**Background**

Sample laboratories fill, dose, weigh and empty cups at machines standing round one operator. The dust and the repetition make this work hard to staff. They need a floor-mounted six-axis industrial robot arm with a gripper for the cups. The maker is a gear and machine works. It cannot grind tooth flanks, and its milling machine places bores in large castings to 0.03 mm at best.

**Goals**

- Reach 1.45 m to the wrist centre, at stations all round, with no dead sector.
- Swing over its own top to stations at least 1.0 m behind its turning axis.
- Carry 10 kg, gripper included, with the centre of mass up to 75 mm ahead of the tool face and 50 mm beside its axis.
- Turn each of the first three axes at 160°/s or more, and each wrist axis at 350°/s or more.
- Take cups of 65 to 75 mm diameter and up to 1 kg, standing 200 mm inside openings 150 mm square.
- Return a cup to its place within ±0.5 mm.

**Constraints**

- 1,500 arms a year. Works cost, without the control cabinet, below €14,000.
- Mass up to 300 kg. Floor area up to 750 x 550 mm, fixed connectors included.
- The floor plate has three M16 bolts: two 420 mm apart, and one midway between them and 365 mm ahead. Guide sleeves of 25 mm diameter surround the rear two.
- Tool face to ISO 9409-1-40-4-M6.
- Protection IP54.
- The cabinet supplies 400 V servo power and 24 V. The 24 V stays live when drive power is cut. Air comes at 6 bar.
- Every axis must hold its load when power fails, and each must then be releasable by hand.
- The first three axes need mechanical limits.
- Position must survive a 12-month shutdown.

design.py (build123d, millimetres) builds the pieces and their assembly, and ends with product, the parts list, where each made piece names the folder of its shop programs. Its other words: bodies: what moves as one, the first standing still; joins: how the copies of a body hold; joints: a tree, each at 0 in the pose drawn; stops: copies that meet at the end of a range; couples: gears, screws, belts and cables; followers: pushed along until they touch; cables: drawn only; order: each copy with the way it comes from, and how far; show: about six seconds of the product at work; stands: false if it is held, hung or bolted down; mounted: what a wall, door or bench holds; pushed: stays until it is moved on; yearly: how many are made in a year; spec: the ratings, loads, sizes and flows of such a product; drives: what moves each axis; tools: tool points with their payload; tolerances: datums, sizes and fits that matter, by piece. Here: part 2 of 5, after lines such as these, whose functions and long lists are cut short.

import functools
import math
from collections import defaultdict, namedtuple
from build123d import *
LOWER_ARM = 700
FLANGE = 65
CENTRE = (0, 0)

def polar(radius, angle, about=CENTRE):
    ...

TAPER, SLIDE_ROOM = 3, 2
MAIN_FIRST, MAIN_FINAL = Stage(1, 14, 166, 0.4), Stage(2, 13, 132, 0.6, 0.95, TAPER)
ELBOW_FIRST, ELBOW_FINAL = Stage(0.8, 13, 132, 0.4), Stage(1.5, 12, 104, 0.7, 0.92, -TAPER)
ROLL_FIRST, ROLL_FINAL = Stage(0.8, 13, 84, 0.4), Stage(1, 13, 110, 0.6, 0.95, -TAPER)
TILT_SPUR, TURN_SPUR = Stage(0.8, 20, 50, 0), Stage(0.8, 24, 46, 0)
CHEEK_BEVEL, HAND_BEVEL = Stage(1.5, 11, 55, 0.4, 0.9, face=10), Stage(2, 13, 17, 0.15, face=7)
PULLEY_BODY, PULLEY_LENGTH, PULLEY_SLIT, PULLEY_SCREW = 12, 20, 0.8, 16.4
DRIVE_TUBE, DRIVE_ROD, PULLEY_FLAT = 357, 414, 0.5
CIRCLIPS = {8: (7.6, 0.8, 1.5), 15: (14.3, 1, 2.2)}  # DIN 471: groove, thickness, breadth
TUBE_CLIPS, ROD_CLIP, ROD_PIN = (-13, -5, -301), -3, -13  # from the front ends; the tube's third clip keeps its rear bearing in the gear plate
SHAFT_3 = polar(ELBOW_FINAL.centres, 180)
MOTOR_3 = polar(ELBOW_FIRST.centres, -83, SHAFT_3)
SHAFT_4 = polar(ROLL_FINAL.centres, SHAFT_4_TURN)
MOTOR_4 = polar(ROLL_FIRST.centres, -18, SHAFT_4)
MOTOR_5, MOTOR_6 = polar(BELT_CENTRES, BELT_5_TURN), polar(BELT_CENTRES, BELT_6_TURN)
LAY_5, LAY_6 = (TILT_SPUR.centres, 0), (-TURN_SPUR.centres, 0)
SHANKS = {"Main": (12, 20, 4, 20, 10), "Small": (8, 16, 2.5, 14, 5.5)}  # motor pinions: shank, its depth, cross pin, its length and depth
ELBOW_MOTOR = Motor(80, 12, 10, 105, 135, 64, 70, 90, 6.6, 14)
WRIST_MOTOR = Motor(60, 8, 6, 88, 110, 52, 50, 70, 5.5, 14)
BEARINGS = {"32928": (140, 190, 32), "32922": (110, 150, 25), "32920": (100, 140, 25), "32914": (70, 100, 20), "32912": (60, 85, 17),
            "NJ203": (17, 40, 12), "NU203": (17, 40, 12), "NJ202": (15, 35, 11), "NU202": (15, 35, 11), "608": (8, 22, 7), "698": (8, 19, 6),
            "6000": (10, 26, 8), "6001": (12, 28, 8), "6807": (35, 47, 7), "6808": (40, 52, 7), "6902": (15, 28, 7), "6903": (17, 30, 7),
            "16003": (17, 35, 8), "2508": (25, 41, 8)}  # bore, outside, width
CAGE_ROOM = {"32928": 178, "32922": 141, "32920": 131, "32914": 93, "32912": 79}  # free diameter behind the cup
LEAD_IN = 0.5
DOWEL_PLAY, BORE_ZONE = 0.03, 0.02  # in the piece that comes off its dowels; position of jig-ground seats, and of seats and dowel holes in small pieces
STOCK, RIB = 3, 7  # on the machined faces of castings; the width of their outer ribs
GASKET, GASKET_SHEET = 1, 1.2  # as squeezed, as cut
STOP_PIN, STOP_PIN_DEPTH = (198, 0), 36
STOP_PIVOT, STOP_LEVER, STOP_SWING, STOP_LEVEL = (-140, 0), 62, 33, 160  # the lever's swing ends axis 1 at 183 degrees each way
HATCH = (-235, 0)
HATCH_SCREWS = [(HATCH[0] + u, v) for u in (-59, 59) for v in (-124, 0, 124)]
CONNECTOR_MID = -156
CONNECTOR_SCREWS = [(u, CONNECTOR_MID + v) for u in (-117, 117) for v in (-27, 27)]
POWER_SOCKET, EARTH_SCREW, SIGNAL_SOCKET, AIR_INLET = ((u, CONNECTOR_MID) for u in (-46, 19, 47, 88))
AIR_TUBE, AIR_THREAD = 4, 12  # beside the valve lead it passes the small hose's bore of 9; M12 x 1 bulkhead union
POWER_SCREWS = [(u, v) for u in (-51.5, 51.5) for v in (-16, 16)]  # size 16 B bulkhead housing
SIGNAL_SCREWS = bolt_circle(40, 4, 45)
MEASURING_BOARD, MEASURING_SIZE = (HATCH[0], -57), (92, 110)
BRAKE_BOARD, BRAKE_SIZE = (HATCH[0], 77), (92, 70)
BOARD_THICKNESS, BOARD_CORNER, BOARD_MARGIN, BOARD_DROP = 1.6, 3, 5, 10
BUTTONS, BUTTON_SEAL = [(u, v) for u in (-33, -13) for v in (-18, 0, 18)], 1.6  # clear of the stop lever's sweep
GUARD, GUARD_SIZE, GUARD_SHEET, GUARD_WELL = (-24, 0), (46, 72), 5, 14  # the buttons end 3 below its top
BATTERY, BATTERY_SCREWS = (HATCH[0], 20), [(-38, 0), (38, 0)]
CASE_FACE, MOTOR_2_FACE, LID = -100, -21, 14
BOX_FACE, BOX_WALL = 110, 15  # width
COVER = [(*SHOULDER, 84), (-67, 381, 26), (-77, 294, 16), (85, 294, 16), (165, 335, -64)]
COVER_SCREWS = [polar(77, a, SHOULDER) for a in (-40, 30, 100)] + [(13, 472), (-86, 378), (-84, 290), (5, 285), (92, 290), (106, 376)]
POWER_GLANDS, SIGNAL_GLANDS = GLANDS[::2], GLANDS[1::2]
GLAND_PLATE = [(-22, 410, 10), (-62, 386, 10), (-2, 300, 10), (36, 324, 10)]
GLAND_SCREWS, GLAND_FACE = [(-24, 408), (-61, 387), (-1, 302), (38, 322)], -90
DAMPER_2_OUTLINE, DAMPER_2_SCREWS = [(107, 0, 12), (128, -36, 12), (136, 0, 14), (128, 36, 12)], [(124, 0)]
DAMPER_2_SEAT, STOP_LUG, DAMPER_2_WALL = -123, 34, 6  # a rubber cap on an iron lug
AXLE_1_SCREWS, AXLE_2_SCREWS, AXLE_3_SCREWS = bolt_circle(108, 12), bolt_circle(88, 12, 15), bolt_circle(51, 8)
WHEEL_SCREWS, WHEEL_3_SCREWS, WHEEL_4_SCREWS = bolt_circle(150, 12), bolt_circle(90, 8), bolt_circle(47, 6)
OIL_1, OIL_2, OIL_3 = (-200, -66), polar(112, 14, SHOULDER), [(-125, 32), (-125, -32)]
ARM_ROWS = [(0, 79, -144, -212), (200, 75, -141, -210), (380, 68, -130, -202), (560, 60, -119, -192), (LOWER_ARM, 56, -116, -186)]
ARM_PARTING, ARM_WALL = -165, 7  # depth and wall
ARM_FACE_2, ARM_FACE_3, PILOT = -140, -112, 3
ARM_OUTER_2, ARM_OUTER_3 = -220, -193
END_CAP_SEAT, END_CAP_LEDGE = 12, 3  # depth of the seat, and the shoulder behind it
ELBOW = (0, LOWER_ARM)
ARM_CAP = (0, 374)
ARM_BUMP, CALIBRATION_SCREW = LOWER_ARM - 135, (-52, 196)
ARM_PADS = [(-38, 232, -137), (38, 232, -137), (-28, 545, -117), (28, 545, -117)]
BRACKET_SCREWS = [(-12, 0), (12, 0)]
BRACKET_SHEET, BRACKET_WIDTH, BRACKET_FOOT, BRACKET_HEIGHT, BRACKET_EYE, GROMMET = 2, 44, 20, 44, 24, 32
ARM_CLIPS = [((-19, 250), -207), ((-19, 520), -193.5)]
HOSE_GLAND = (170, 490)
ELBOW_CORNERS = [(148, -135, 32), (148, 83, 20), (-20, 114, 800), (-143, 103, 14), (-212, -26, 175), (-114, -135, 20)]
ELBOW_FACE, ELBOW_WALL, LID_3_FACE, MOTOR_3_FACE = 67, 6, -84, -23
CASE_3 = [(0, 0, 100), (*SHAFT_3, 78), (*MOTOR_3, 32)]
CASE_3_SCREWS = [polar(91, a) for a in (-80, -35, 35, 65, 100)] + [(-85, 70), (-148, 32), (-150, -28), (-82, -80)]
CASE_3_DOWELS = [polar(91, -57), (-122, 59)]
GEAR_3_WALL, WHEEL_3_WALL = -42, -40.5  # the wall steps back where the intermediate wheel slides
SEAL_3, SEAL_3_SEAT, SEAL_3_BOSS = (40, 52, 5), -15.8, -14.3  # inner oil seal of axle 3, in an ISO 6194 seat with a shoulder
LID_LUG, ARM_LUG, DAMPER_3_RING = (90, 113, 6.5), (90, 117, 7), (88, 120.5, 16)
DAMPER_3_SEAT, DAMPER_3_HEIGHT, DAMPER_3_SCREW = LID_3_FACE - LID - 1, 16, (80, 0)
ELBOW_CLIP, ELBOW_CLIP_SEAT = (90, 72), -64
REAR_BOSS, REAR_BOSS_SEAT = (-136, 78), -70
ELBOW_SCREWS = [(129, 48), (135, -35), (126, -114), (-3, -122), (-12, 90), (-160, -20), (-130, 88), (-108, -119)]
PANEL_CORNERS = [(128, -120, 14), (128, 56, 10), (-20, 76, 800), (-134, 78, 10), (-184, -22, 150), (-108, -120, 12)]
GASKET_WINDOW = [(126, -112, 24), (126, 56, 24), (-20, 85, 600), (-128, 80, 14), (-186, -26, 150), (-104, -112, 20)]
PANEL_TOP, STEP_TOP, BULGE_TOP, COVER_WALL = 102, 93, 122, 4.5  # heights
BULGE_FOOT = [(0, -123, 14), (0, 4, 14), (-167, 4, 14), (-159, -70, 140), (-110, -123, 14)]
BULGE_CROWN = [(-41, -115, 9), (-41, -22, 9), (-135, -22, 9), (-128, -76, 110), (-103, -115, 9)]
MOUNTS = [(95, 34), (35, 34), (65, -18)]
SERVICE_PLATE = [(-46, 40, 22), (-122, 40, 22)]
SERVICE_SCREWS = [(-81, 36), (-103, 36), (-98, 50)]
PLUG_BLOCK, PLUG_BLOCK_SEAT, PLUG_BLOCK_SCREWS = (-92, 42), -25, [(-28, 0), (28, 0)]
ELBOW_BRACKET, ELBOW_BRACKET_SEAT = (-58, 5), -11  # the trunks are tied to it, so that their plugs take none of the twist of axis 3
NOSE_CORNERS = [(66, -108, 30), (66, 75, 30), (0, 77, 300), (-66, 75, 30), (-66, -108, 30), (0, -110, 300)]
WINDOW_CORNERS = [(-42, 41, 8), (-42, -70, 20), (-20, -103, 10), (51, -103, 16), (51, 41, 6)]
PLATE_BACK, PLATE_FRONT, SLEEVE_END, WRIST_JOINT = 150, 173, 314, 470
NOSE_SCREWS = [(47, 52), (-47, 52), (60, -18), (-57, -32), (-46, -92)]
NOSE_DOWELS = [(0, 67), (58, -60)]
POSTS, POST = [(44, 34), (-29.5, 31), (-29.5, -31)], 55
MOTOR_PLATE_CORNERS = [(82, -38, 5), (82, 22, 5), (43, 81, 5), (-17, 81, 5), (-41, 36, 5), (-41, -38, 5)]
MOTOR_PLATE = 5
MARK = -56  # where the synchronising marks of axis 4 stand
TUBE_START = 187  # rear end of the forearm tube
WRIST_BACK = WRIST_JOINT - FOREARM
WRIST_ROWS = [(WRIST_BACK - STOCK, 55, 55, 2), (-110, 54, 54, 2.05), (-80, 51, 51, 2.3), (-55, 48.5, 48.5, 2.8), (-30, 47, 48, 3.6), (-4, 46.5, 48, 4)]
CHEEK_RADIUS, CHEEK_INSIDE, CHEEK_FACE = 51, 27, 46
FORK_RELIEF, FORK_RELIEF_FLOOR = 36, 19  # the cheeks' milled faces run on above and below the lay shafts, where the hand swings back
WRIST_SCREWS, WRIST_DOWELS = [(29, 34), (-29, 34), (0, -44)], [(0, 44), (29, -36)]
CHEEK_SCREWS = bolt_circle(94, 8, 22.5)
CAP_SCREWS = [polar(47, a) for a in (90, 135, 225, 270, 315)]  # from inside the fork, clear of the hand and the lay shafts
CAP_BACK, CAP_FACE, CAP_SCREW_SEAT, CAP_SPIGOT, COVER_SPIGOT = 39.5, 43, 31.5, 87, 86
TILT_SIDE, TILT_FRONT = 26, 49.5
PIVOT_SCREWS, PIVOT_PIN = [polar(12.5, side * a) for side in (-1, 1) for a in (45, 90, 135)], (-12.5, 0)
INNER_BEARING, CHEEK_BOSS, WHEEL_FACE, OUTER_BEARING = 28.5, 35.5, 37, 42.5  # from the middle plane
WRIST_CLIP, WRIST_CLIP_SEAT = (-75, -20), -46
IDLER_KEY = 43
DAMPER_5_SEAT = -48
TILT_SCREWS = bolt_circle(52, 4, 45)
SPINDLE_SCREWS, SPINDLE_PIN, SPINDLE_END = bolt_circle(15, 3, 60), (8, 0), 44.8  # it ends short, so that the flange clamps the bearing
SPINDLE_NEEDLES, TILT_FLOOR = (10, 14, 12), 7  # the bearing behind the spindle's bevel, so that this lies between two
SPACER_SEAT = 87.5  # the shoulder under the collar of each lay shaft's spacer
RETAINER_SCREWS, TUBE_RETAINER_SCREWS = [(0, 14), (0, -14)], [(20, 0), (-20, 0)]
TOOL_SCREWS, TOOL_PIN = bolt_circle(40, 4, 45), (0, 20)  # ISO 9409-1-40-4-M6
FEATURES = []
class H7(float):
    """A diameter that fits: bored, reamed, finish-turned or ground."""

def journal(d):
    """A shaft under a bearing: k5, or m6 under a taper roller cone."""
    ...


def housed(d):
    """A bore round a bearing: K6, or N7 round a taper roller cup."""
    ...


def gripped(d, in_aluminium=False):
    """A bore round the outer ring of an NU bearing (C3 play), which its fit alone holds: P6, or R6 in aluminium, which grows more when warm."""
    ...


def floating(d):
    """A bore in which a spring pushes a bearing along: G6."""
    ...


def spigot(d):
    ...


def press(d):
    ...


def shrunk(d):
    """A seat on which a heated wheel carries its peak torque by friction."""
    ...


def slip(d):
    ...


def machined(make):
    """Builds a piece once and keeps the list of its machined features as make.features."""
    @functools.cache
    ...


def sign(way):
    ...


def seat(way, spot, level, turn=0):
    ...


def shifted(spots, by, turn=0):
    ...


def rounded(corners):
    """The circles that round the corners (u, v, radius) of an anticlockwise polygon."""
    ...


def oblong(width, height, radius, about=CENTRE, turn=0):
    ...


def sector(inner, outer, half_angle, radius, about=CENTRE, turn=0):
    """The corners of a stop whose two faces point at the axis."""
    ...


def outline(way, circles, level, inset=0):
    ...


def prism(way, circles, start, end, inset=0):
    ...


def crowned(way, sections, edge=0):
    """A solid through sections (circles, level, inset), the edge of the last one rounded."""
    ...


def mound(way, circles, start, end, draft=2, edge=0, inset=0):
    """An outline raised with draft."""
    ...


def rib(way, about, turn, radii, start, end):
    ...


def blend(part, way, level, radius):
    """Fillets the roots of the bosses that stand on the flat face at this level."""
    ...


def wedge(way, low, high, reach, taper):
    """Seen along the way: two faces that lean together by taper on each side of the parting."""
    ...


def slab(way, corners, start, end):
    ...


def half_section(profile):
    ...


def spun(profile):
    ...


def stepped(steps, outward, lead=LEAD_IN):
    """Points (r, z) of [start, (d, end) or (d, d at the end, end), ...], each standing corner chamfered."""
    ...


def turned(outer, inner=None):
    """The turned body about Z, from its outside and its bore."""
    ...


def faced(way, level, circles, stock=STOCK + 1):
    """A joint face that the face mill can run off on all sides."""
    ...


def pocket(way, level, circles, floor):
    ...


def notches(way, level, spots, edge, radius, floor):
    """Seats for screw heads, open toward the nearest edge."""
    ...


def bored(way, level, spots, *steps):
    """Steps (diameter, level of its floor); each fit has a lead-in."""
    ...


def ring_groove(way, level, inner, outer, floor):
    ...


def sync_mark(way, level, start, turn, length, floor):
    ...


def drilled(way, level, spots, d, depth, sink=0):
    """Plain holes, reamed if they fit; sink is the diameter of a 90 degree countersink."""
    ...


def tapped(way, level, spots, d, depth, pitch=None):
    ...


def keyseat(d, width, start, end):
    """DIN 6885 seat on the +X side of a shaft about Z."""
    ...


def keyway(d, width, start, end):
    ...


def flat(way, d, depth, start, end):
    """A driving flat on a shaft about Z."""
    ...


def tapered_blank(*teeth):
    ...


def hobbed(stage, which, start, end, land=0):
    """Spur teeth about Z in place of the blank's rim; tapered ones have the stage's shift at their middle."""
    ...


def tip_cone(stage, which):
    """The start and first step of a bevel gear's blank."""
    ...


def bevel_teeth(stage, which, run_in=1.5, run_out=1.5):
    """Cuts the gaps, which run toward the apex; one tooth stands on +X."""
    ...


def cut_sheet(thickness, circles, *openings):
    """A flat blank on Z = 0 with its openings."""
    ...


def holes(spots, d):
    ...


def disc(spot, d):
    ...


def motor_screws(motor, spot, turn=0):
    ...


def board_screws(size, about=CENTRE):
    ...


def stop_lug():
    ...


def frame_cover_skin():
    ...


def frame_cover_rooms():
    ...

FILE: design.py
@machined
def make_frame_cover():
    with BuildPart() as cover:
        add(frame_cover_skin())
        add(frame_cover_rooms(), mode=Mode.SUBTRACT)
        faced("-Y", BOX_FACE + GASKET, oblong(360, 330, 10, (70, 425)))
        drilled("-Y", BOX_FACE + GASKET, COVER_SCREWS, 6.6, 11)
        notches("+Y", BOX_FACE + 16, COVER_SCREWS, COVER, 7.5, BOX_FACE + 10)
        bored("+Y", BOX_FACE + 16, [HOSE_GLAND], (38, BOX_FACE + 14.5))
        tapped("+Y", BOX_FACE + 14.5, [HOSE_GLAND], 25, 9, 1.5)
    return cover.part


def arm_body(wall):
    sections = []
    for z, half, inner, outer in ARM_ROWS:
        near, far = (half - 0.04 * abs(y - ARM_PARTING) for y in (inner, outer))
        corners = [(far, outer, 15), (half, ARM_PARTING, 60), (near, inner, 12), (-near, inner, 12), (-half, ARM_PARTING, 60), (-far, outer, 15)]
        sections.append(outline("Z", rounded(corners), z, wall))
    return Solid.make_loft(sections)


@functools.cache
def lower_arm_skin():
    with BuildPart() as skin:
        add(arm_body(0))
        for spot, d, face, outer, edge in ((CENTRE, 172, ARM_FACE_2, -222, 9), (ELBOW, 138, ARM_FACE_3, -195, 3)):
            add(mound("Y", disc(spot, d), ARM_PARTING, face + STOCK, 1.5) + mound("Y", disc(spot, d), ARM_PARTING, outer, 2, edge))
        add([mound("Y", disc((x, z), 25), top - 7, top, 12, 1) for x, z, top in ARM_PADS])
        add(mound("Y", disc(CALIBRATION_SCREW, 22), -145, -135, 6, 1))
        bump = [(56, ARM_BUMP - 34, 3.5), (62, ARM_BUMP, 12), (54, ARM_BUMP + 34, 3.5)]
        add(mound("Y", bump, ARM_PARTING, -135, 2, 1.5) + mound("Y", bump, ARM_PARTING, -177, 2, 1.5))
        add(mound("Y", rounded(sector(*ARM_LUG, 3, ELBOW, -90)), -123, -103, 1.5, 1.5))  # meets the axis 3 damper
    return skin.part


@functools.cache
def lower_arm_rooms():
    with BuildPart() as room:
        add(arm_body(ARM_WALL))
        add([prism("Y", disc(CENTRE, 126), -166, -130), prism("Y", disc(ELBOW, 84), -134, -100), prism("Y", disc(ARM_CAP, 90), -144, -110),
             mound("Y", oblong(48, 30, 8, (0, ARM_CAP[1] + 2)), -205, -183), mound("Y", disc(CALIBRATION_SCREW, 20), -145, -155, 3, 2)], mode=Mode.SUBTRACT)
        add(mound("Y", oblong(56, 76, 12, (0, LOWER_ARM - 97)), -120, -131, 10, 3), mode=Mode.SUBTRACT)  # backs the stop lug
        add(prism("Y", disc(ELBOW, 132), ARM_OUTER_3, ARM_OUTER_3 + END_CAP_SEAT + END_CAP_LEDGE), mode=Mode.SUBTRACT)  # the cap's shoulder runs all round
        add([prism("Y", disc(CENTRE, 114), -222, -166), prism("Y", disc(ELBOW, 114), -195, -134), prism("Y", disc(ARM_CAP, 69), -150, -124)])
        add(prism("Y", disc(CENTRE, 62), -170, ARM_FACE_2 + STOCK))
    return [room.part]


@machined
def make_lower_arm():
    with BuildPart() as arm:
        add(lower_arm_skin())
        add(lower_arm_rooms(), mode=Mode.SUBTRACT)
        for spot, face, pilot, bore, screws, hole in ((CENTRE, ARM_FACE_2, 106, 68, AXLE_2_SCREWS, 11), (ELBOW, ARM_FACE_3, 67, 34, AXLE_3_SCREWS, 9)):
            bored("+Y", face + STOCK + 1, [spot], (pilot + 74, face), (H7(pilot), face - PILOT), (bore, face - 27))
            drilled("+Y", face - PILOT, shifted(screws, spot), hole, 24)
        sync_mark("+Y", ARM_FACE_2 + 1, (84, 0), 0, 6, ARM_FACE_2 - 6)
        sync_mark("+Y", ARM_FACE_3 + 1, (66, LOWER_ARM), 0, 6, ARM_FACE_3 - 6)
        bored("+Y", -134, [CALIBRATION_SCREW], (24, -137))
        tapped("+Y", -137, [CALIBRATION_SCREW], 6, 12)
        bored("+Y", -125, [ARM_CAP], (79, -133), (H7(75), -140), (71, -145))
        pocket("+Y", -182, oblong(50, 32, 7, (0, ARM_CAP[1] + 2)), -185)
        tapped("+Y", -185, shifted(BRACKET_SCREWS, ARM_CAP), 6, 10)
        for spot, outer, washer, floor in ((CENTRE, ARM_OUTER_2, 109, -163), (ELBOW, ARM_OUTER_3, 72, -131)):
            faced("-Y", outer, disc(spot, 176))
            bored("-Y", outer, [spot], (H7(120), outer + END_CAP_SEAT), (washer, floor))
        for spot, level in ARM_CLIPS:
            pocket("-Y", level - 4, oblong(46, 22, 7, (spot[0] + 10, spot[1])), level)
            tapped("-Y", level, [spot], 5, 10)
    return arm.part


def elbow_body(wall):
    """The housing's side outline, crowned toward the cover and rounded on the right."""
    side = rounded(ELBOW_CORNERS)
    left = Solid.make_loft([outline("Y", side, y, wall + inset) for y, inset in ((0, 0), (35, 1.6), (ELBOW_FACE + STOCK, 5))])
    return left + mound("Y", side, 0, wall - 62, 1.2, 12 - wall, wall)


@functools.cache
def elbow_skin():
    with BuildPart() as skin:
        add(elbow_body(0))
        add(mound("Y", CASE_3, 0, LID_3_FACE - STOCK, 1.1, 0, -1.6))
        add(mound("Y", disc(ELBOW_CLIP, 17), -58, ELBOW_CLIP_SEAT - 2, 3, 1))
        add(mound("Y", disc(REAR_BOSS, 24), -50, REAR_BOSS_SEAT, 3, 2))
        nose = prism("X", rounded(NOSE_CORNERS), 100, PLATE_BACK + 5)
        add(nose & slab("Z", [(128, -70), (PLATE_BACK + 2, -70), (PLATE_BACK + 3.5, 0), (PLATE_BACK + 2, 70), (128, 70), (110, 0)], -120, 90))
    return skin.part


@functools.cache
def elbow_rooms():
    gears = [(0, 0, 82), (*SHAFT_3, 57), (*MOTOR_3, 13)]
    with BuildPart() as bay:
        add(elbow_body(ELBOW_WALL))
        add([mound("Y", gears, -70, GEAR_3_WALL + ELBOW_WALL, 0, 5, -ELBOW_WALL), mound("Y", disc(SHAFT_3, 120), -41, WHEEL_3_WALL + ELBOW_WALL, 0, 1)], mode=Mode.SUBTRACT)
        add([mound("Y", disc(CENTRE, 102), -40, -18.5, 3, 4), mound("Y", disc(CENTRE, SEAL_3[1] + 10), -20, SEAL_3_BOSS + 2, 3)], mode=Mode.SUBTRACT)
        add([mound("Y", disc(SHAFT_3, 44), -40, -21, 3, 2), mound("Y", disc(ELBOW_CLIP, 16), -60, -46, 3, 3)], mode=Mode.SUBTRACT)
        add(mound("Y", oblong(86, 86, 12, MOTOR_3), -70, MOTOR_3_FACE + 2, 0, 2), mode=Mode.SUBTRACT)  # the pad keeps motor 3's threads blind
        add(mound("Y", oblong(74, 82, 10, (PLUG_BLOCK[0], 18)), -40, PLUG_BLOCK_SEAT + 1.5, 0, 2), mode=Mode.SUBTRACT)
        add(mound("Y", oblong(22, 39, 7, ELBOW_BRACKET), -38, ELBOW_BRACKET_SEAT + 2, 2, 1), mode=Mode.SUBTRACT)
        add([mound("Y", [(x, z, 9), (1.08 * x, 1.08 * z, 10)], 75, 48, 0, 4) for x, z in ELBOW_SCREWS], mode=Mode.SUBTRACT)
        add([mound("X", disc(spot, 18), PLATE_BACK, 128, 0, 3) for spot in NOSE_SCREWS + NOSE_DOWELS], mode=Mode.SUBTRACT)
        add(prism("X", rounded(WINDOW_CORNERS), 120, PLATE_BACK + 5))
    with BuildPart() as case:
        add([mound("Y", gears, LID_3_FACE - STOCK, GEAR_3_WALL, 0, 2), mound("Y", disc(SHAFT_3, 112), -50, WHEEL_3_WALL, 0, 1)])
        add([prism("Y", disc(CENTRE, 66), -50, -25), prism("Y", disc(CENTRE, SEAL_3[0] - 2), -25, SEAL_3_BOSS + 5)])
    return [bay.part, case.part]


@machined
def make_elbow_housing():
    with BuildPart() as housing:
        add(elbow_skin())
        for room in elbow_rooms():
            add(room, mode=Mode.SUBTRACT)
        faced("+Y", ELBOW_FACE, oblong(360, 270, 10, (-10, -12)))
        tapped("+Y", ELBOW_FACE, ELBOW_SCREWS, 6, 11.5)
        pocket("+Y", -18, oblong(82, 82, 11, MOTOR_3), MOTOR_3_FACE)
        pocket("+Y", PLUG_BLOCK_SEAT + STOCK, oblong(76, 34, 10, PLUG_BLOCK), PLUG_BLOCK_SEAT)
        bored("+Y", MOTOR_3_FACE, [MOTOR_3], (H7(ELBOW_MOTOR.pilot), MOTOR_3_FACE - 4), (18, -43))
        tapped("+Y", MOTOR_3_FACE, motor_screws(ELBOW_MOTOR, MOTOR_3), 6, 11.5)
        tapped("+Y", PLUG_BLOCK_SEAT, shifted(PLUG_BLOCK_SCREWS, PLUG_BLOCK), 4, 9)
        pocket("+Y", ELBOW_BRACKET_SEAT + STOCK, oblong(30, 46, 10, ELBOW_BRACKET), ELBOW_BRACKET_SEAT)
        tapped("+Y", ELBOW_BRACKET_SEAT, shifted(BRACKET_SCREWS, ELBOW_BRACKET, 90), 6, 10)
        bored("+Y", SEAL_3_BOSS + STOCK, [CENTRE], (SEAL_3[1] + 14, SEAL_3_BOSS))
        faced("-Y", LID_3_FACE, [(u, v, r + 5) for u, v, r in CASE_3])
        bored("-Y", GEAR_3_WALL, [CENTRE], (housed(85), -24.5), (CAGE_ROOM["32912"], -22), (H7(SEAL_3[1]), SEAL_3_SEAT), (SEAL_3[0] + 4, SEAL_3_BOSS + 1))
        bored("-Y", WHEEL_3_WALL, [SHAFT_3], (gripped(35, in_aluminium=True), -28), (27, -26))
        bored("-Y", ELBOW_CLIP_SEAT - STOCK, [ELBOW_CLIP], (17, ELBOW_CLIP_SEAT))
        tapped("-Y", ELBOW_CLIP_SEAT, [ELBOW_CLIP], 5, 11.5)
        tapped("-Y", REAR_BOSS_SEAT, [REAR_BOSS], 5, 8)
        tapped("-Y", LID_3_FACE, CASE_3_SCREWS, 6, 15)
        drilled("-Y", LID_3_FACE, CASE_3_DOWELS, H7(6 + DOWEL_PLAY), 11)
        faced("+X", PLATE_BACK, oblong(150, 210, 10, (0, -16)), 5)
        tapped("+X", PLATE_BACK, NOSE_SCREWS, 6, 13)
        drilled("+X", PLATE_BACK, NOSE_DOWELS, H7(6 + DOWEL_PLAY), 9)
    return housing.part


def elbow_lug(height, edge=0):
    """It flares at its root."""
    lug = rounded(sector(*LID_LUG, 3))
    return crowned("Z", [(lug, 0, -1.2), (lug, 2, 0), (lug, height, (height - 2) * math.tan(math.radians(2)))], edge)


@functools.cache
def lid_3_skin():
    with BuildPart() as skin:
        add(mound("Y", CASE_3, LID_3_FACE + 2, LID_3_FACE - LID, 2, 3))
        add(mound("Y", disc(CENTRE, 124), -90, -110, 4, 3))
        blend(skin, "-Y", LID_3_FACE - LID, 3)
        add(mound("Y", oblong(50, 76, 14, (91, 0)), LID_3_FACE + 2, DAMPER_3_SEAT, 2, 1))
        add(seat("-Y", CENTRE, DAMPER_3_SEAT) * elbow_lug(DAMPER_3_HEIGHT - 1, 1))
        add(mound("Y", disc(SHAFT_3, 48), -90, -101, 6, 2))
        add([rib("Y", SHAFT_3, turn, (15, 60), -96, -100) for turn in (-98, 98)])
    return skin.part


@functools.cache
def lid_3_rooms():
    return [seat("+Y", CENTRE, 0) * spun([(0, -110), (34, -110), (35, -98), (47, -98), (47.5, LID_3_FACE + 2), (0, LID_3_FACE + 2)])]


@machined
def make_gear_lid_3():
    with BuildPart() as lid:
        add(lid_3_skin())
        add(lid_3_rooms(), mode=Mode.SUBTRACT)
        faced("+Y", LID_3_FACE, oblong(300, 220, 10, (-25, 0)))
        bored("+Y", LID_3_FACE, [CENTRE], (housed(100), -101), (CAGE_ROOM["32914"], -105), (H7(78), -111))
        bored("+Y", LID_3_FACE, [SHAFT_3], (floating(35), -97))
        drilled("+Y", LID_3_FACE, CASE_3_SCREWS, 6.6, LID + 1)
        drilled("+Y", LID_3_FACE, CASE_3_DOWELS, H7(6), 10)
        bored("-Y", -100, CASE_3_SCREWS, (12, -91.5))
        bored("-Y", -100, OIL_3, (22, -94))
        tapped("-Y", -94, OIL_3, 10, 13, 1)
        tapped("-Y", DAMPER_3_SEAT, [DAMPER_3_SCREW], 5, 9)
        sync_mark("-Y", -111, (59, 0), 0, 5, -104)
    return lid.part


def cover_body(wall):
    """The elbow cover: a raised panel in front, a step behind it, and the bulge over motor 3."""
    rim, foot = rounded(ELBOW_CORNERS), ELBOW_FACE + GASKET - 2
    body = crowned("Y", [(rim, foot, 4.6 + wall), (rim, 74 - wall / 3, 5 + wall), (rounded(PANEL_CORNERS), PANEL_TOP - wall, 0.6 * wall)], 6 - wall / 2)
    body -= prism("Z", rounded([(-220, STEP_TOP - wall, 2), (-22 + wall / 3, STEP_TOP - wall, 8), (24 + wall / 3, 130 - wall, 2), (-220, 130, 2)]), -150, 130)
    return body + crowned("Y", [(rounded(BULGE_FOOT), 76, 1.2 * wall), (rounded(BULGE_CROWN), BULGE_TOP - wall, 0.6 * wall)], 7 - wall)


@functools.cache
def elbow_cover_rooms():
    with BuildPart() as room:
        add(cover_body(COVER_WALL))
        add([mound("Y", disc(spot, 27), 110, 60) for spot in ELBOW_SCREWS], mode=Mode.SUBTRACT)
        add([mound("Y", disc(spot, 20), 105, 84.5, 3, 2) for spot in MOUNTS], mode=Mode.SUBTRACT)
        add(mound("Y", oblong(42, 32, 10, (-92, 42)), 95, 81, 3, 2), mode=Mode.SUBTRACT)
    return [room.part]


@functools.cache
def elbow_cover_skin():
    with BuildPart() as skin:
        add(cover_body(0))
        add([mound("Y", disc(spot, 27), PANEL_TOP - 2, PANEL_TOP + STOCK, 12) for spot in MOUNTS])
        add(mound("Y", SERVICE_PLATE, STEP_TOP - 2, STEP_TOP + 2.5, 20, 1.5, -9))
    return skin.part


@machined
def make_elbow_cover():
    with BuildPart() as cover:
        add(elbow_cover_skin())
        add(elbow_cover_rooms(), mode=Mode.SUBTRACT)
        faced("-Y", ELBOW_FACE + GASKET, oblong(360, 270, 10, (-10, -12)))
        drilled("-Y", ELBOW_FACE + GASKET, ELBOW_SCREWS, 6.6, 12)
        notches("+Y", BULGE_TOP, ELBOW_SCREWS, rounded(ELBOW_CORNERS), 7.5, ELBOW_FACE + 10)
        bored("+Y", PANEL_TOP + 4, MOUNTS, (30, PANEL_TOP + 1.5))
        tapped("+Y", PANEL_TOP + 1.5, MOUNTS, 8, 12)
        pocket("+Y", STEP_TOP + 8, [(u, v, r + 1) for u, v, r in SERVICE_PLATE], STEP_TOP)
        tapped("+Y", STEP_TOP, SERVICE_SCREWS, 5, 14)
    return cover.part


@functools.cache
def sleeve_skin():
    with BuildPart() as skin:
        add(mound("X", rounded(NOSE_CORNERS), PLATE_FRONT - 2, 195, 3, 8))
        add(crowned("X", [([(0, 0, 63.5), (-6, -54, 42)], 192, 0), ([(0, 0, 57), (-6, -36, 35)], 212, 0)]))
        add(mound("X", disc(CENTRE, 119), 190, SLEEVE_END + 2, 2.4))
        add(mound("X", oblong(44, 38, 12, polar(52, MARK), MARK), 190, SLEEVE_END - 2, 2.4, 4))  # rib that carries the synchronising mark
    return skin.part


@functools.cache
def sleeve_rooms():
    return [seat("+X", CENTRE, 0) * spun([(0, PLATE_FRONT - 2), (54, PLATE_FRONT - 2), (53, 186), (36, 186), (36, 214), (49, 222), (47, 268), (36, 276), (36, SLEEVE_END + 2), (0, SLEEVE_END + 2)])]


@machined
def make_arm_sleeve():
    with BuildPart() as sleeve:
        add(sleeve_skin())
        add(sleeve_rooms(), mode=Mode.SUBTRACT)
        faced("-X", PLATE_FRONT, oblong(150, 210, 10, (0, -16)))
        pocket("-X", PLATE_FRONT, [(*SHAFT_4, 36), (*MOTOR_4, 10)], 177)
        pocket("-X", PLATE_FRONT, [(0, 0, 57), (*SHAFT_4, 14.5)], 189)
        bored("-X", 189, [CENTRE], (housed(85), 207), (CAGE_ROOM["32912"], 218))
        bored("-X", 189, [SHAFT_4], (floating(26), 202))
        drilled("-X", PLATE_FRONT, NOSE_SCREWS, 6.6, 18)
        drilled("-X", PLATE_FRONT, NOSE_DOWELS, H7(6 + DOWEL_PLAY), 10)
        faced("+X", SLEEVE_END, disc(CENTRE, 120))
        bored("+X", SLEEVE_END, [CENTRE], (H7(90), 303), (housed(85), 283), (CAGE_ROOM["32912"], 272))
        bored("+X", 276, NOSE_SCREWS, (13, 190))
    return sleeve.part


@functools.cache
def forearm_skin():
    """About Z, from the tube's rear end, its mark on +X."""
    seam, front = SLEEVE_END + 0.5 - TUBE_START, WRIST_JOINT - TUBE_START
    with BuildPart() as skin:
        with BuildSketch(Plane.XZ):
            with BuildLine():
                Polyline((48, front - 46), (54, seam - 2), (38, seam - 6), (38, 110), (33, 106), (33, -4), (0, -4), (0, front + 4), (55, front + 4), (55, front - 10))
                Spline((55, front - 10), (48, front - 46), tangents=[(0, -1), (0.05, -1)])
            make_face()
        revolve(axis=Axis.Z)
        add(Rot(0, -90, 0) * wedge("Y", -STOCK, front + STOCK, 60, 1.3), mode=Mode.INTERSECT)
        add(mound("X", oblong(18, 14, 4, (0, seam + 10)), 48, 66, 4, 2))  # synchronising mark
    return skin.part


@functools.cache
def forearm_rooms():
    front = WRIST_JOINT - TUBE_START
    return [spun([(0, -40), (14.5, -35), (14.5, 24), (21, 32), (21, 132), (30, 138), (46, 140), (41, front - 46), (30, front - 22), (22, front - 12), (10, front - 12), (10, front + 35), (0, front + 40)])]


@machined
def make_forearm_tube():
    seam, front = SLEEVE_END + 0.5 - TUBE_START, WRIST_JOINT - TUBE_START
    neck = [0, (journal(60), 113), (H7(70), 115), (H7(70), 70, seam)]
    with BuildPart() as tube:
        add(forearm_skin())
        add(forearm_rooms(), mode=Mode.SUBTRACT)
        FEATURES.append(dict(kind="turn", outer=neck, inner=None))
        revolve(half_section([(0, -5), (0, 0), *stepped(neck, 1), (60, seam), (60, -5)]), Axis.Z, mode=Mode.SUBTRACT)
        faced("+Z", front, disc(CENTRE, 120))
        bored("+Z", front, [CENTRE], (housed(28), front - 7), (24, front - 13))
        tapped("+Z", front, shifted(WRIST_SCREWS, CENTRE, -MARK), 8, 15)
        tapped("+Z", front, shifted(TUBE_RETAINER_SCREWS, CENTRE, -MARK), 3, 7.5)
        drilled("+Z", front, shifted(WRIST_DOWELS, CENTRE, -MARK), H7(6 + DOWEL_PLAY), 11)
        tapped("-Z", 0, shifted(WHEEL_4_SCREWS, CENTRE, -MARK), 5, 11)
    return tube.part


def wrist_section(x, half_width, half_height, fullness):
    def rim(k):
        c, s = math.cos(k * math.pi / 16), math.sin(k * math.pi / 16)
        z = half_height * math.copysign(abs(s) ** (2 / fullness), s)
        return x, (half_width - 0.015 * (fullness - 2) * abs(z)) * math.copysign(abs(c) ** (2 / fullness), c), z
    return Wire([Edge.make_spline([rim(k) for k in range(32)], periodic=True, parameters=list(range(33)))])


@functools.cache
def wrist_skin():
    with BuildPart() as gap:  # between the cheeks, for the hand's swing
        add(prism("Y", rounded([(70, -70, 2), (70, 70, 2), (-86, 70, 2), (-29, 0, 20), (-86, -70, 2)]), -30, 30))
        add(wedge("X", -24.4, 24.4, 72, -1.4), mode=Mode.INTERSECT)
        add([mound("X", disc(spot, 31), -50, -27, 3, 4) for spot in (LAY_5, LAY_6)], mode=Mode.SUBTRACT)
    with BuildPart() as skin:
        add(Solid.make_loft([wrist_section(*row) for row in WRIST_ROWS]))
        add(wedge("Y", WRIST_BACK - 2.8, 70, 60, 1.2), mode=Mode.INTERSECT)
        add(prism("Y", disc(CENTRE, 2 * CHEEK_RADIUS), -60, 60) & wedge("X", -CHEEK_FACE - STOCK, CHEEK_FACE + STOCK, 60, 1.4))
        add(prism("Y", oblong(76, 6, 2.5, (-86, 0)), -57, 57) & slab("Z", [(-126, -56), (-46, -50), (-46, 50), (-126, 56)], -5, 5))  # beads along the parting
        add(gap.part, mode=Mode.SUBTRACT)
        for y, z in WRIST_SCREWS:  # pockets for the screw heads
            up = math.copysign(1, z)
            add(mound("Z", oblong(58, 44 if y else 22, 6, (-88, 1.4 * y)), 60 * up, z - 9 * up, 3, 3), mode=Mode.SUBTRACT)
    return skin.part


@functools.cache
def wrist_rooms():
    return [prism("X", [(*LAY_5, 18), (*LAY_6, 18)], WRIST_BACK - 50, -101) & wedge("Y", WRIST_BACK - 45, 0, 20, 2)]

@machined
def make_wrist_housing():
    with BuildPart() as housing:
        add(wrist_skin())
        add(wrist_rooms(), mode=Mode.SUBTRACT)
        faced("-X", WRIST_BACK, disc(CENTRE, 120))
        pocket("-X", WRIST_BACK, [(*LAY_5, 22), (*LAY_6, 22)], -98)
        bored("-X", -98, [LAY_5, LAY_6], (housed(28), -SPACER_SEAT), (26, -58), (housed(24), -44), (21.5, -30))
        bored("-X", -98, [CENTRE], (housed(19), -92), (15.5, -88))
        tapped("-X", -98, RETAINER_SCREWS, 3, 8)
        drilled("-X", WRIST_BACK, WRIST_SCREWS, 9, 16)
        drilled("-X", WRIST_BACK, WRIST_DOWELS, H7(6), 11)
        pocket("+X", CHEEK_RADIUS + 1, oblong(2 * CHEEK_INSIDE, 130, 10), -22)
        for way in ("+Z", "-Z"):
            for side in (-1, 1):
                pocket(way, sign(way) * (CHEEK_RADIUS + 1), oblong(FORK_RELIEF, 12, 5.5, (-14 - FORK_RELIEF / 2, side * (CHEEK_INSIDE - 6))), sign(way) * FORK_RELIEF_FLOOR)
        pocket("+X", -33, oblong(20, 62, 5.5), DAMPER_5_SEAT)
        tapped("+X", DAMPER_5_SEAT, [CENTRE], 5, 9)
        sync_mark("+X", CHEEK_RADIUS + 1, (CHEEK_INSIDE - 2, 0), 0, 23, CHEEK_RADIUS - 1)
        for way, size, face, mouth in (("+Y", "6807", CAP_FACE, CAP_SPIGOT), ("-Y", "16003", CHEEK_FACE, COVER_SPIGOT)):
            s, d = sign(way), BEARINGS[size][1]
            bored(way, s * (CHEEK_FACE + 5), [CENTRE], (2 * CHEEK_RADIUS + 1, s * face), (H7(mouth), s * CHEEK_BOSS), (housed(d), s * INNER_BEARING), (d - 4, s * 25))
            ring_groove(way, s * CHEEK_BOSS, 57, 85, s * 33)
        pocket("-Y", WRIST_CLIP_SEAT - 6, oblong(18, 44, 7, (WRIST_CLIP[0], WRIST_CLIP[1] - 7)), WRIST_CLIP_SEAT)
        tapped("-Y", WRIST_CLIP_SEAT, [WRIST_CLIP], 5, 11.5)
        tapped("-Y", -CHEEK_FACE, CHEEK_SCREWS, 3, 7)
        drilled("-Y", -CHEEK_FACE, CAP_SCREWS, 4.5, 23)  # for the driver; the cover shuts them
        drilled("+Y", CAP_FACE, CAP_SCREWS, 3.4, CAP_FACE - CAP_SCREW_SEAT + 1)
        for x, z in CAP_SCREWS:
            way = "+Z" if z > 0 else "-Z"
            pocket(way, sign(way) * (CHEEK_RADIUS + 1), oblong(12.5, 10, 3.25, (x, CAP_SCREW_SEAT - 5)), z - sign(way) * 3.5)
        for y, z in WRIST_SCREWS:
            way = "+Z" if z > 0 else "-Z"
            pocket(way, sign(way) * 56, oblong(14, 34 if y else 22, 3.5, (-111, 1.2 * y)), z - sign(way) * 7.5)
    return housing.part


@functools.cache
def tilt_skin():
    with BuildPart() as skin:
        with BuildSketch():
            with BuildLine():
                Polyline((0, 24), (28, 24), (36, 31), (TILT_FRONT + STOCK, 31), (TILT_FRONT + STOCK, 0), (-24, 0))
                RadiusArc((-24, 0), (0, 24), 24)
            make_face()
        revolve(axis=Axis.X)
        add(wedge("X", -24.6, 24.6, 32, 1), mode=Mode.INTERSECT)
        add(wedge("Y", -30, TILT_FRONT + 2.4, 32, 0.8), mode=Mode.INTERSECT)
        add(prism("Y", disc(CENTRE, 38), -30, 30) & wedge("X", -TILT_SIDE - 2, TILT_SIDE + 2, 20, 0.5))
    return skin.part


@functools.cache
def tilt_rooms():
    return [prism("X", disc(CENTRE, 31), 10, 100) & wedge("Y", 0, 96, 20, 2)]


@machined
def make_tilt_body():
    _, cup, width = SPINDLE_NEEDLES
    with BuildPart() as body:
        add(tilt_skin())
        add(tilt_rooms(), mode=Mode.SUBTRACT)
        faced("+X", TILT_FRONT, disc(CENTRE, 70))
        bored("+X", TILT_FRONT, [CENTRE], (housed(41), 40), (37.5, TILT_FLOOR))
        drilled("+X", TILT_FLOOR, [CENTRE], H7(cup - 0.02), width + 0.5)  # N7
        tapped("+X", TILT_FRONT, TILT_SCREWS, 3, 7)
        for way in ("+Y", "-Y"):
            bored(way, sign(way) * (TILT_SIDE + STOCK), [CENTRE], (42, sign(way) * TILT_SIDE))
        bored("-Y", -TILT_SIDE, [CENTRE], (floating(30), -9.5))
        bored("+Y", TILT_SIDE, [CENTRE], (H7(12), TILT_SIDE - 5))
        tapped("+Y", TILT_SIDE, PIVOT_SCREWS, 5, 9.5)
        drilled("+Y", TILT_SIDE, [PIVOT_PIN], H7(6 + DOWEL_PLAY), 9)
    return body.part


# ================================================================ axles and gears of axes 1 to 4
@machined
def make_axle_1():
    with BuildPart() as axle:
        turned([0, (spigot(136), PILOT + 1), (journal(140), 58), (152, 64), (170, 76), (press(120), 92), (118, 135), (journal(100), 175)], [0, (76, 175)])
        tapped("-Z", 0, AXLE_1_SCREWS, 10, 22)
        tapped("+Z", 76, WHEEL_SCREWS, 8, 15)
    return axle.part


@machined
def make_axle_2():
    with BuildPart() as axle:
        turned([0, (spigot(106), PILOT + 1), (journal(110), 43), (118, 91), (press(120), 107), (170, 119), (112, 123), (journal(100), 163)], [0, (68, 163)])
        tapped("-Z", 0, AXLE_2_SCREWS, 10, 20)
        tapped("+Z", 119, WHEEL_SCREWS, 8, 15)
    return axle.part


@machined
def make_axle_3():
    with BuildPart() as axle:
        turned([0, (spigot(67), PILOT + 1), (journal(70), 34), (78, 36), (102, 42), (press(66), 53), (65, 73), (journal(60), 91),
                (H7(SEAL_3[0]), 97.5), (H7(SEAL_3[0]), H7(SEAL_3[0] - 3), 100.5)], [0, (34, 100.5)])  # the cone leads the seal's lip on
        tapped("-Z", 0, AXLE_3_SCREWS, 8, 15)
        tapped("-Z", 36, WHEEL_3_SCREWS, 6, 8.5)
    return axle.part


@machined
def make_main_final_wheel():
    teeth = MAIN_FINAL, "wheel", 0, 26, 9
    with BuildPart() as wheel:
        turned([0, *tapered_blank(*teeth)], [0, (H7(120), 14), (228, 26)])
        drilled("-Z", 0, WHEEL_SCREWS, 9, 15)
        hobbed(*teeth)
    return wheel.part


@machined
def make_elbow_final_wheel():
    teeth = ELBOW_FINAL, "wheel", 0, 18, 7
    with BuildPart() as wheel:
        turned([0, *tapered_blank(*teeth)], [0, (H7(66), 10), (134, 18)])
        drilled("-Z", 0, WHEEL_3_SCREWS, 6.6, 11)
        hobbed(*teeth)
    return wheel.part


@machined
def make_forearm_final_wheel():
    """Its Z runs against the pinion's, so its taper has the other sign."""
    teeth = ROLL_FINAL._replace(taper=TAPER), "wheel", 0, 11, 4
    with BuildPart() as wheel:
        turned([0, *tapered_blank(*teeth), (68, 13)], [0, (30, 11), (H7(60.03), 13)])
        bored("-Z", 0, WHEEL_4_SCREWS, (10, 5))
        drilled("-Z", 5, WHEEL_4_SCREWS, 5.5, 7)
        hobbed(*teeth)
    return wheel.part


@machined
def make_main_intermediate_shaft():
    teeth = MAIN_FINAL, "pinion", 15, 45
    with BuildPart() as shaft:
        turned([0, (journal(17), 12), (21, 15), *tapered_blank(*teeth), (shrunk(22), 81), (journal(17), 93)])
        keyseat(22, 6, 48, 66)
        hobbed(*teeth)
    return shaft.part


@machined
def make_elbow_intermediate_shaft():
    teeth = ELBOW_FINAL, "pinion", 18, 40
    with BuildPart() as shaft:
        turned([0, (journal(15), 11), (17.3, 17.3, 18), *tapered_blank(*teeth), (shrunk(15), 54), (journal(15), 65)])
        keyseat(15, 5, 42, 52)
        hobbed(*teeth)
    return shaft.part


@machined
def make_forearm_intermediate_shaft():
    teeth = ROLL_FINAL, "pinion", 9, 24
    with BuildPart() as shaft:
        turned([0, (journal(10), 8), (11.2, 9), *tapered_blank(*teeth), (press(10), 37), (journal(8), 44)])
        keyseat(10, 3, 25, 35)
        hobbed(*teeth)
    return shaft.part


def keyed_wheel(stage, bore, key, hub, rim, length):
    steps = [(hub, rim[0])] * (rim[0] > 0) + [(stage.wheel_tip, rim[1])] + [(hub, length)] * (length > rim[1])
    with BuildPart() as wheel:
        turned([0, *steps], [0, (H7(bore), length)])
        keyway(bore, key, 0, length)
        hobbed(stage, "wheel", *rim)
    return wheel.part


@machined
def make_main_intermediate_wheel():
    return keyed_wheel(MAIN_FIRST, 22, 6, 44, (6, 20), 24)


@machined
def make_elbow_intermediate_wheel():
    return keyed_wheel(ELBOW_FIRST, 15, 5, 28, (0, 9), 12)


@machined
def make_forearm_intermediate_wheel():
    return keyed_wheel(ROLL_FIRST, 10, 3, 19, (0, 8), 12)


def motor_pinion(stage, size, face):
    shank, depth, pin, _, pin_depth = SHANKS[size]
    with BuildPart() as pinion:
        turned([-depth, (press(shank), 3), (stage.pinion_tip, 3 + face)])
        drilled("+X", shank / 2 + 0.2, [(0, -pin_depth)], pin, shank + 1)
        hobbed(stage, "pinion", 3, 3 + face)
    return pinion.part


@machined
def make_main_motor_pinion():
    return motor_pinion(MAIN_FIRST, "Main", 16)


@machined
def make_small_motor_pinion():
    return motor_pinion(ELBOW_FIRST, "Small", 11)


@machined
def make_stop_pin():
    with BuildPart() as pin:
        turned([-STOP_PIN_DEPTH, (H7(22.06), 0), (22.06, 22, 3), (22, 70)])
    return pin.part


@machined
def make_stop_lever():
    with BuildPart() as lever:
        cut_sheet(12, [(0, 0, 12), (STOP_LEVER, 0, 12)])
        drilled("+Z", 12, [CENTRE], 10.2, 13)
    return lever.part


@machined
def make_gear_plate():
    with BuildPart() as plate:
        extrude(Face(outline("X", rounded(NOSE_CORNERS), PLATE_BACK)), amount=PLATE_FRONT - PLATE_BACK, dir=(1, 0, 0))
        pocket("+X", PLATE_FRONT, [(*SHAFT_4, 36), (*MOTOR_4, 10)], 164)
        bored("+X", PLATE_FRONT, [CENTRE], (housed(28), 166), (H7(26), 158), (18, 149))
        bored("+X", 164, [SHAFT_4], (24, 161), (floating(22), 152))
        bored("+X", 164, [MOTOR_4], (16, 149))
        drilled("+X", PLATE_FRONT, NOSE_SCREWS, 6.6, 24)
        drilled("+X", PLATE_FRONT, NOSE_DOWELS, H7(6), 24)
        bored("-X", PLATE_BACK, [MOTOR_4], (H7(WRIST_MOTOR.pilot), PLATE_BACK + 4))
        tapped("-X", PLATE_BACK, motor_screws(WRIST_MOTOR, MOTOR_4), 5, 8)
        tapped("-X", PLATE_BACK, POSTS, 5, 9.5)
    return plate.part


# ================================================================ wrist drive
def shaft_ends(d, length, clips):
    """A cone that leads the rear end in, a chamfer at the front, and the circlips' grooves."""
    groove, width, _ = CIRCLIPS[d]
    FEATURES.append(dict(kind="ends", d=d, length=length, lead=3, groove=groove, width=width + 0.1, clips=[length + z - 0.05 for z in clips]))
    cuts = [[(d / 2 - LEAD_IN, 0), (d, 0), (d, 6), (d / 2 + LEAD_IN, 6)], [(d / 2 - LEAD_IN, length), (d / 2 + LEAD_IN, length - 2 * LEAD_IN), (d, length)]]
    cuts += [[(groove / 2, z - 0.05), (d, z - 0.05), (d, z + width + 0.05), (groove / 2, z + width + 0.05)] for z in (length + clip for clip in clips)]
    add([spun(cut) for cut in cuts], mode=Mode.SUBTRACT)


@machined
def make_drive_tube():
    with BuildPart() as tube:
        extrude(Face(outline("Z", disc(CENTRE, 15), 0), [outline("Z", disc(CENTRE, 11), 0)]), amount=DRIVE_TUBE, dir=(0, 0, 1))
        shaft_ends(15, DRIVE_TUBE, TUBE_CLIPS)
        drilled("-Z", 0, [CENTRE], H7(12), 10)
        drilled("+Z", DRIVE_TUBE, [CENTRE], H7(12), 19)
        flat("+X", 15, PULLEY_FLAT, -3, PULLEY_LENGTH)
    return tube.part


@machined
def make_drive_rod():
    with BuildPart() as rod:
        Cylinder(4, DRIVE_ROD, align=(Align.CENTER, Align.CENTER, Align.MIN))
        shaft_ends(8, DRIVE_ROD, [ROD_CLIP])
        drilled("+X", 4, [(0, DRIVE_ROD + ROD_PIN)], 2.5, 9)
        flat("+X", 8, PULLEY_FLAT, -3, PULLEY_LENGTH)
    return rod.part


@machined
def make_tube_pinion():
    with BuildPart() as pinion:
        turned([-17, (12.04, 0), (TILT_SPUR.pinion_tip, 10)], [-17, (8.6, 10)])  # knurled shank
        hobbed(TILT_SPUR, "pinion", 0, 10)
    return pinion.part


@machined
def make_rod_pinion():
    with BuildPart() as pinion:
        turned([0, (TURN_SPUR.pinion_tip, 9), (14, 15), (10, 16)], [0, (H7(8), 16)])
        drilled("+X", 7, [(0, 12)], 2.5, 15)
        hobbed(TURN_SPUR, "pinion", 0, 9)
    return pinion.part


@machined
def make_lay_shaft():
    """Z is the distance behind the wrist centre. The bevel pinion is cut on it."""
    start, cone = tip_cone(CHEEK_BEVEL, "pinion")
    with BuildPart() as shaft:
        turned([start, cone, (cone[1], 41.5), (H7(16), 58), (15, 89.5), (journal(12), 97.5), (press(10), 124)])
        keyseat(10, 3, 107, 117)
        bevel_teeth(CHEEK_BEVEL, "pinion")
    return shaft.part


@machined
def make_spacer_tube():
    """Pushes the needle bearing home, and keeps it there. Its collar bears on the ball bearing's outer ring alone, clear of the seal."""
    with BuildPart() as tube:
        turned([57.2, (23.2, 23.8, 59), (25.8, SPACER_SEAT), (27.9, 27.9, 90)], [57.2, (20, 89), (25, 25, 90)])
    return tube.part


@machined
def make_tilt_lay_wheel():
    return keyed_wheel(TILT_SPUR, 10, 3, 17, (18, 26), 26)


@machined
def make_turn_lay_wheel():
    return keyed_wheel(TURN_SPUR, 10, 3, 17, (7.5, 15.5), 26)


def cheek_wheel(*bore):
    start, cone = tip_cone(CHEEK_BEVEL, "wheel")
    turned([start, cone, (cone[1], 13.5), (43, 14.5), (journal(40), 21.5)], [start, (62, WHEEL_FACE - TILT_SPUR.centres), *bore])
    bevel_teeth(CHEEK_BEVEL, "wheel")


@machined
def make_tilt_bevel_wheel():
    """Six M5 screws clamp it through the pivot shaft to the tilt body: 105 N m by friction, and a dowel."""
    with BuildPart() as gear:
        cheek_wheel((H7(16), 15), (35, 21.5))
        drilled("+Z", 15, PIVOT_SCREWS, 5.5, 7)
        drilled("+Z", 15, [PIVOT_PIN], H7(6 + DOWEL_PLAY), 7)
    return gear.part


@machined
def make_cheek_bevel_wheel():
    with BuildPart() as gear:
        cheek_wheel((H7(16), 21.5))
        keyway(16, 5, WHEEL_FACE - TILT_SPUR.centres, 21.5)
    return gear.part


@machined
def make_hand_bevel_pinion():
    """One piece with its shaft, which is the hand's right pivot. Z is the distance from the wrist's middle plane."""
    start, cone = tip_cone(HAND_BEVEL, "pinion")
    with BuildPart() as gear:
        turned([start, (cone[0], 29, 15.3), (29, 16.4), (29, 25.6, 18.6), (20, 19), (journal(17), WHEEL_FACE - 0.5), (shrunk(16), 49.5)], [start, (14, 12)])
        keyseat(16, 5, IDLER_KEY - 5, IDLER_KEY + 5)
        bevel_teeth(HAND_BEVEL, "pinion", run_in=3.5, run_out=2.5)
    return gear.part


@machined
def make_pivot_shaft():
    """The hand's left pivot. Z is the distance from the wrist's middle plane."""
    with BuildPart() as shaft:
        turned([TILT_SIDE - 4, (slip(12), TILT_SIDE), (journal(35), WHEEL_FACE), (slip(16), WHEEL_FACE + 5)])
        drilled("+Z", WHEEL_FACE, PIVOT_SCREWS, 5.5, 12)
        drilled("+Z", WHEEL_FACE, [PIVOT_PIN], H7(6), 12)
    return shaft.part


@machined
def make_spindle():
    """The bevel wheel of axis 6 is cut on it."""
    (start, cone), (pilot, _, width) = tip_cone(HAND_BEVEL, "wheel"), SPINDLE_NEEDLES
    with BuildPart() as spindle:
        turned([TILT_FLOOR - width, (H7(pilot), TILT_FLOOR), (H7(pilot), pilot + 1.6, start), cone, (cone[1], 12), (cone[1], 29, 16.6), (29, 39.5), (journal(25), SPINDLE_END)])
        tapped("+Z", SPINDLE_END, SPINDLE_SCREWS, 4, 8.5)
        drilled("+Z", SPINDLE_END, [SPINDLE_PIN], H7(4), 7)
        ring_groove("-Z", start, pilot + 1.6, 20, 10)  # the cutter of the teeth runs out in it
        bevel_teeth(HAND_BEVEL, "wheel", run_in=3)
    return spindle.part


@machined
def make_tool_flange():
    with BuildPart() as flange:
        turned([45, (slip(25), 48), (H7(30), 57), (slip(50), FLANGE)], [FLANGE - 6, (H7(25), FLANGE)])  # ISO 9409-1-40-4-M6
        tapped("+Z", FLANGE, TOOL_SCREWS, 6, 10.5)
        drilled("+Z", FLANGE, [TOOL_PIN], H7(6), 9)
        bored("+Z", FLANGE - 6, SPINDLE_SCREWS, (8, 54.5))
        drilled("+Z", 54.5, SPINDLE_SCREWS, 4.5, 10)
        drilled("-Z", 45, [SPINDLE_PIN], H7(4), 6.5)  # blind, so that the dowel is shut in
        sync_mark("+Z", FLANGE, (25.5, 0), 0, 3, 56.5)
    return flange.part


@machined
def make_bearing_cap():
    with BuildPart() as cap:
        turned([48, (slip(41), TILT_FRONT + 0.2), (62, 56)], [48, (35, 50.5), (H7(40), 56)])
        bored("+Z", 56, TILT_SCREWS, (6.5, 52.8))
        drilled("+Z", 52.8, TILT_SCREWS, 3.4, 4)
        for side in (-1, 1):
            pocket("+Z", 56, oblong(20, 64, 7, (side * 34.2, 0)), 49)
        sync_mark("+Z", 56, (24.5, 0), 0, 3, 51)  # for axes 5 and 6
    return cap.part


@functools.cache
def wrist_cap_skin():
    with BuildPart() as skin:
        revolve(half_section([(0, CAP_BACK - 2), (50.8, CAP_BACK - 2), (50.5, 49), (48.5, 51.5), (23, 53.5), (22, 55.5), (0, 55.5)]), Axis.Z)
        add(rib("Z", CENTRE, 180, (15, 46.5), 48, 57) & spun([(0, 48), (50.4, 48), (50.2, 50.5), (47.5, 53), (21, 55), (0, 55)]))  # the housing's bead runs on to the middle disc
    return skin.part


@machined
def make_wrist_cap():
    pilot = H7(CAP_SPIGOT - 0.05)  # f7
    neck, seats = [CAP_BACK, (pilot, 42), (pilot, pilot, CAP_FACE)], [CAP_BACK, (84, 84, 42), (housed(52), 50), (47, 50.5)]
    with BuildPart() as cap:
        add(wrist_cap_skin())
        FEATURES.append(dict(kind="turn", outer=neck, inner=seats))
        revolve(half_section([(0, 30), (0, seats[-1][-1]), *stepped(seats, -1)[::-1], *stepped(neck, 1), (55, CAP_FACE), (55, 30)]), Axis.Z, mode=Mode.SUBTRACT)
        tapped("-Z", CAP_FACE, [(x, -z) for x, z in CAP_SCREWS], 3, 5.3)
        sync_mark("+Z", 53, (45, 0), 0, 7, 49.5)
    return cap.part


@machined
def make_wrist_cover():
    with BuildPart() as cover:
        turned([42, (spigot(COVER_SPIGOT), CHEEK_FACE), (101, 101, 50), (101, 96, 53), (44, 55)], [42, (housed(52), 50), (47, 50.5)])
        bored("+Z", 53, CHEEK_SCREWS, (9, 49))
        drilled("+Z", 49, CHEEK_SCREWS, 3.6, 4)
    return cover.part


# ================================================================ sheet, gaskets and dampers
def flat_piece(thickness, circles, *openings):
    with BuildPart() as piece:
        cut_sheet(thickness, circles, *openings)
    return piece.part


def inside(circles, inset):
    return [(u, v, r - inset) for u, v, r in circles]


@machined
def make_base_cover():
    hung = board_screws(MEASURING_SIZE, MEASURING_BOARD) + board_screws(BRAKE_SIZE, BRAKE_BOARD) + shifted(BATTERY_SCREWS, BATTERY)
    return flat_piece(3, oblong(132, 266, 8, HATCH), *holes(HATCH_SCREWS, 5.5), *holes(hung, 3.4), *holes(shifted(BUTTONS, BRAKE_BOARD), 8.8))


def guard_screws():
    return [spot for spot in board_screws(BRAKE_SIZE) if spot[0] < 0]


@machined
def make_button_guard():
    with BuildPart() as guard:
        cut_sheet(GUARD_SHEET, oblong(*GUARD_SIZE, 5, GUARD), *holes(BUTTONS, GUARD_WELL))
        drilled("+Z", GUARD_SHEET, guard_screws(), 3.4, GUARD_SHEET + 1)
    return guard.part


@machined
def make_base_gasket():
    return flat_piece(GASKET_SHEET, oblong(132, 266, 8, HATCH), oblong(102, 232, 8, HATCH), *holes(HATCH_SCREWS, 6))


@machined
def make_connector_plate():
    with BuildPart() as plate:
        cut_sheet(4, oblong(256, 76, 8, (0, CONNECTOR_MID)), oblong(86, 35, 3, POWER_SOCKET), disc(SIGNAL_SOCKET, 25), *holes(CONNECTOR_SCREWS, 5.5))
        tapped("+Z", 4, shifted(POWER_SCREWS, POWER_SOCKET) + shifted(SIGNAL_SCREWS, SIGNAL_SOCKET) + [EARTH_SCREW], 4, 6)
        tapped("+Z", 4, [AIR_INLET], AIR_THREAD, 7, 1)
    return plate.part


@machined
def make_gland_plate():
    with BuildPart() as plate:
        cut_sheet(4, GLAND_PLATE, *holes(GLAND_SCREWS, 5.5))
        tapped("+Z", 4, POWER_GLANDS, 16, 8, 1.5)
        tapped("+Z", 4, SIGNAL_GLANDS, 12, 8, 1.5)
    return plate.part


@machined
def make_frame_gasket():
    return flat_piece(GASKET_SHEET, COVER, inside(COVER, BOX_WALL - 1), *holes(COVER_SCREWS, 6.6))


@machined
def make_elbow_gasket():
    rim = rounded(ELBOW_CORNERS)
    return flat_piece(GASKET_SHEET, inside(rim, 5), rounded(GASKET_WINDOW), *holes(ELBOW_SCREWS, 6.6))


@machined
def make_service_plate():
    return flat_piece(3, SERVICE_PLATE, *holes(SERVICE_SCREWS, 5.5))


@machined
def make_motor_plate():
    with BuildPart() as plate:
        cut_sheet(MOTOR_PLATE, rounded(MOTOR_PLATE_CORNERS), *holes([MOTOR_5, MOTOR_6], WRIST_MOTOR.pilot + 1.5), disc((-8, -4), 40))  # the play tightens the belts
        tapped("-Z", 0, motor_screws(WRIST_MOTOR, MOTOR_5) + motor_screws(WRIST_MOTOR, MOTOR_6), 4, 7)
        drilled("-Z", 0, POSTS, 5.5, 6, 11.4)
    return plate.part


@machined
def make_bearing_retainer():
    return flat_piece(3, [(*LAY_5, 20), (*LAY_6, 20)], *holes([LAY_5, LAY_6], 23), disc(CENTRE, 15), *holes(RETAINER_SCREWS, 3.4))


@machined
def make_tube_retainer():
    left, right = TUBE_RETAINER_SCREWS
    return flat_piece(2, [(*left, 6), (0, 0, 18), (*right, 6), (0, 0, 18)], disc(CENTRE, 25), *holes(TUBE_RETAINER_SCREWS, 3.4))


@machined
def make_shoulder_washer():
    return flat_piece(4, disc(CENTRE, 107), disc(CENTRE, 68), *holes(AXLE_2_SCREWS, 11))


@machined
def make_elbow_washer():
    return flat_piece(3, disc(CENTRE, 69), disc(CENTRE, 34), *holes(AXLE_3_SCREWS, 9))


@machined
def make_serial_measurement_board():
    return flat_piece(BOARD_THICKNESS, oblong(*MEASURING_SIZE, BOARD_CORNER), *holes(board_screws(MEASURING_SIZE), 3.2))


@machined
def make_brake_release_board():
    return flat_piece(BOARD_THICKNESS, oblong(*BRAKE_SIZE, BOARD_CORNER), *holes(board_screws(BRAKE_SIZE), 3.2))


@machined
def make_cable_bracket():
    t, y = BRACKET_SHEET, BRACKET_FOOT / 2
    with BuildPart() as bracket:
        with BuildSketch(Plane.YZ) as side:
            Polygon((-y, 0), (y + 2 * t, 0), (y + 2 * t, BRACKET_HEIGHT), (y + t, BRACKET_HEIGHT), (y + t, t), (-y, t), align=None)
            fillet(side.vertices().sort_by_distance((y + 2 * t, 0))[0], 2 * t)
            fillet(side.vertices().sort_by_distance((y + t, t))[0], t)
        extrude(amount=BRACKET_WIDTH / 2, both=True)
        with Locations(*BRACKET_SCREWS):
            Hole(3.3)
        with Locations(seat("+Y", (0, BRACKET_EYE), y)):
            Hole(GROMMET / 2)
    return bracket.part


def damper(circles, height, screws, sleeve, sleeve_length, crown=None, lug=None):
    with BuildPart() as block:
        add(crowned("Z", [(circles, 0, 0), (crown or circles, height, height / 50)], 0 if crown else 1))
        if lug:
            add(lug, mode=Mode.SUBTRACT)
        with Locations(*[(*spot, height) for spot in screws]):
            CounterBoreHole(sleeve / 2 - 0.15, sleeve / 2 + 2.5, height - sleeve_length + 1)
    return block.part


@machined
def make_shoulder_damper():
    with BuildPart() as cap:
        add(mound("Z", DAMPER_2_OUTLINE, 0, STOP_LUG + DAMPER_2_WALL, 1, 2))
        add(stop_lug(), mode=Mode.SUBTRACT)
        with Locations(*[(*spot, STOP_LUG + DAMPER_2_WALL) for spot in DAMPER_2_SCREWS]):
            CounterBoreHole(4.35, 7, DAMPER_2_WALL - 3)
    return cap.part


@machined
def make_elbow_damper():
    """The lid's lug takes the blow; the screw, in an ear that the arm can't reach, only keeps the rubber on it."""
    ear = [(DAMPER_3_SCREW[0] - 9, side * 9, 4) for side in (1, -1)]
    return damper(rounded(sector(*DAMPER_3_RING, 3) + ear), DAMPER_3_HEIGHT, [DAMPER_3_SCREW], 8, 9, lug=elbow_lug(DAMPER_3_HEIGHT))


@machined
def make_wrist_damper():
    return damper(oblong(19, 46, 3), 12, [CENTRE], 8, 9, oblong(19, 18, 3))
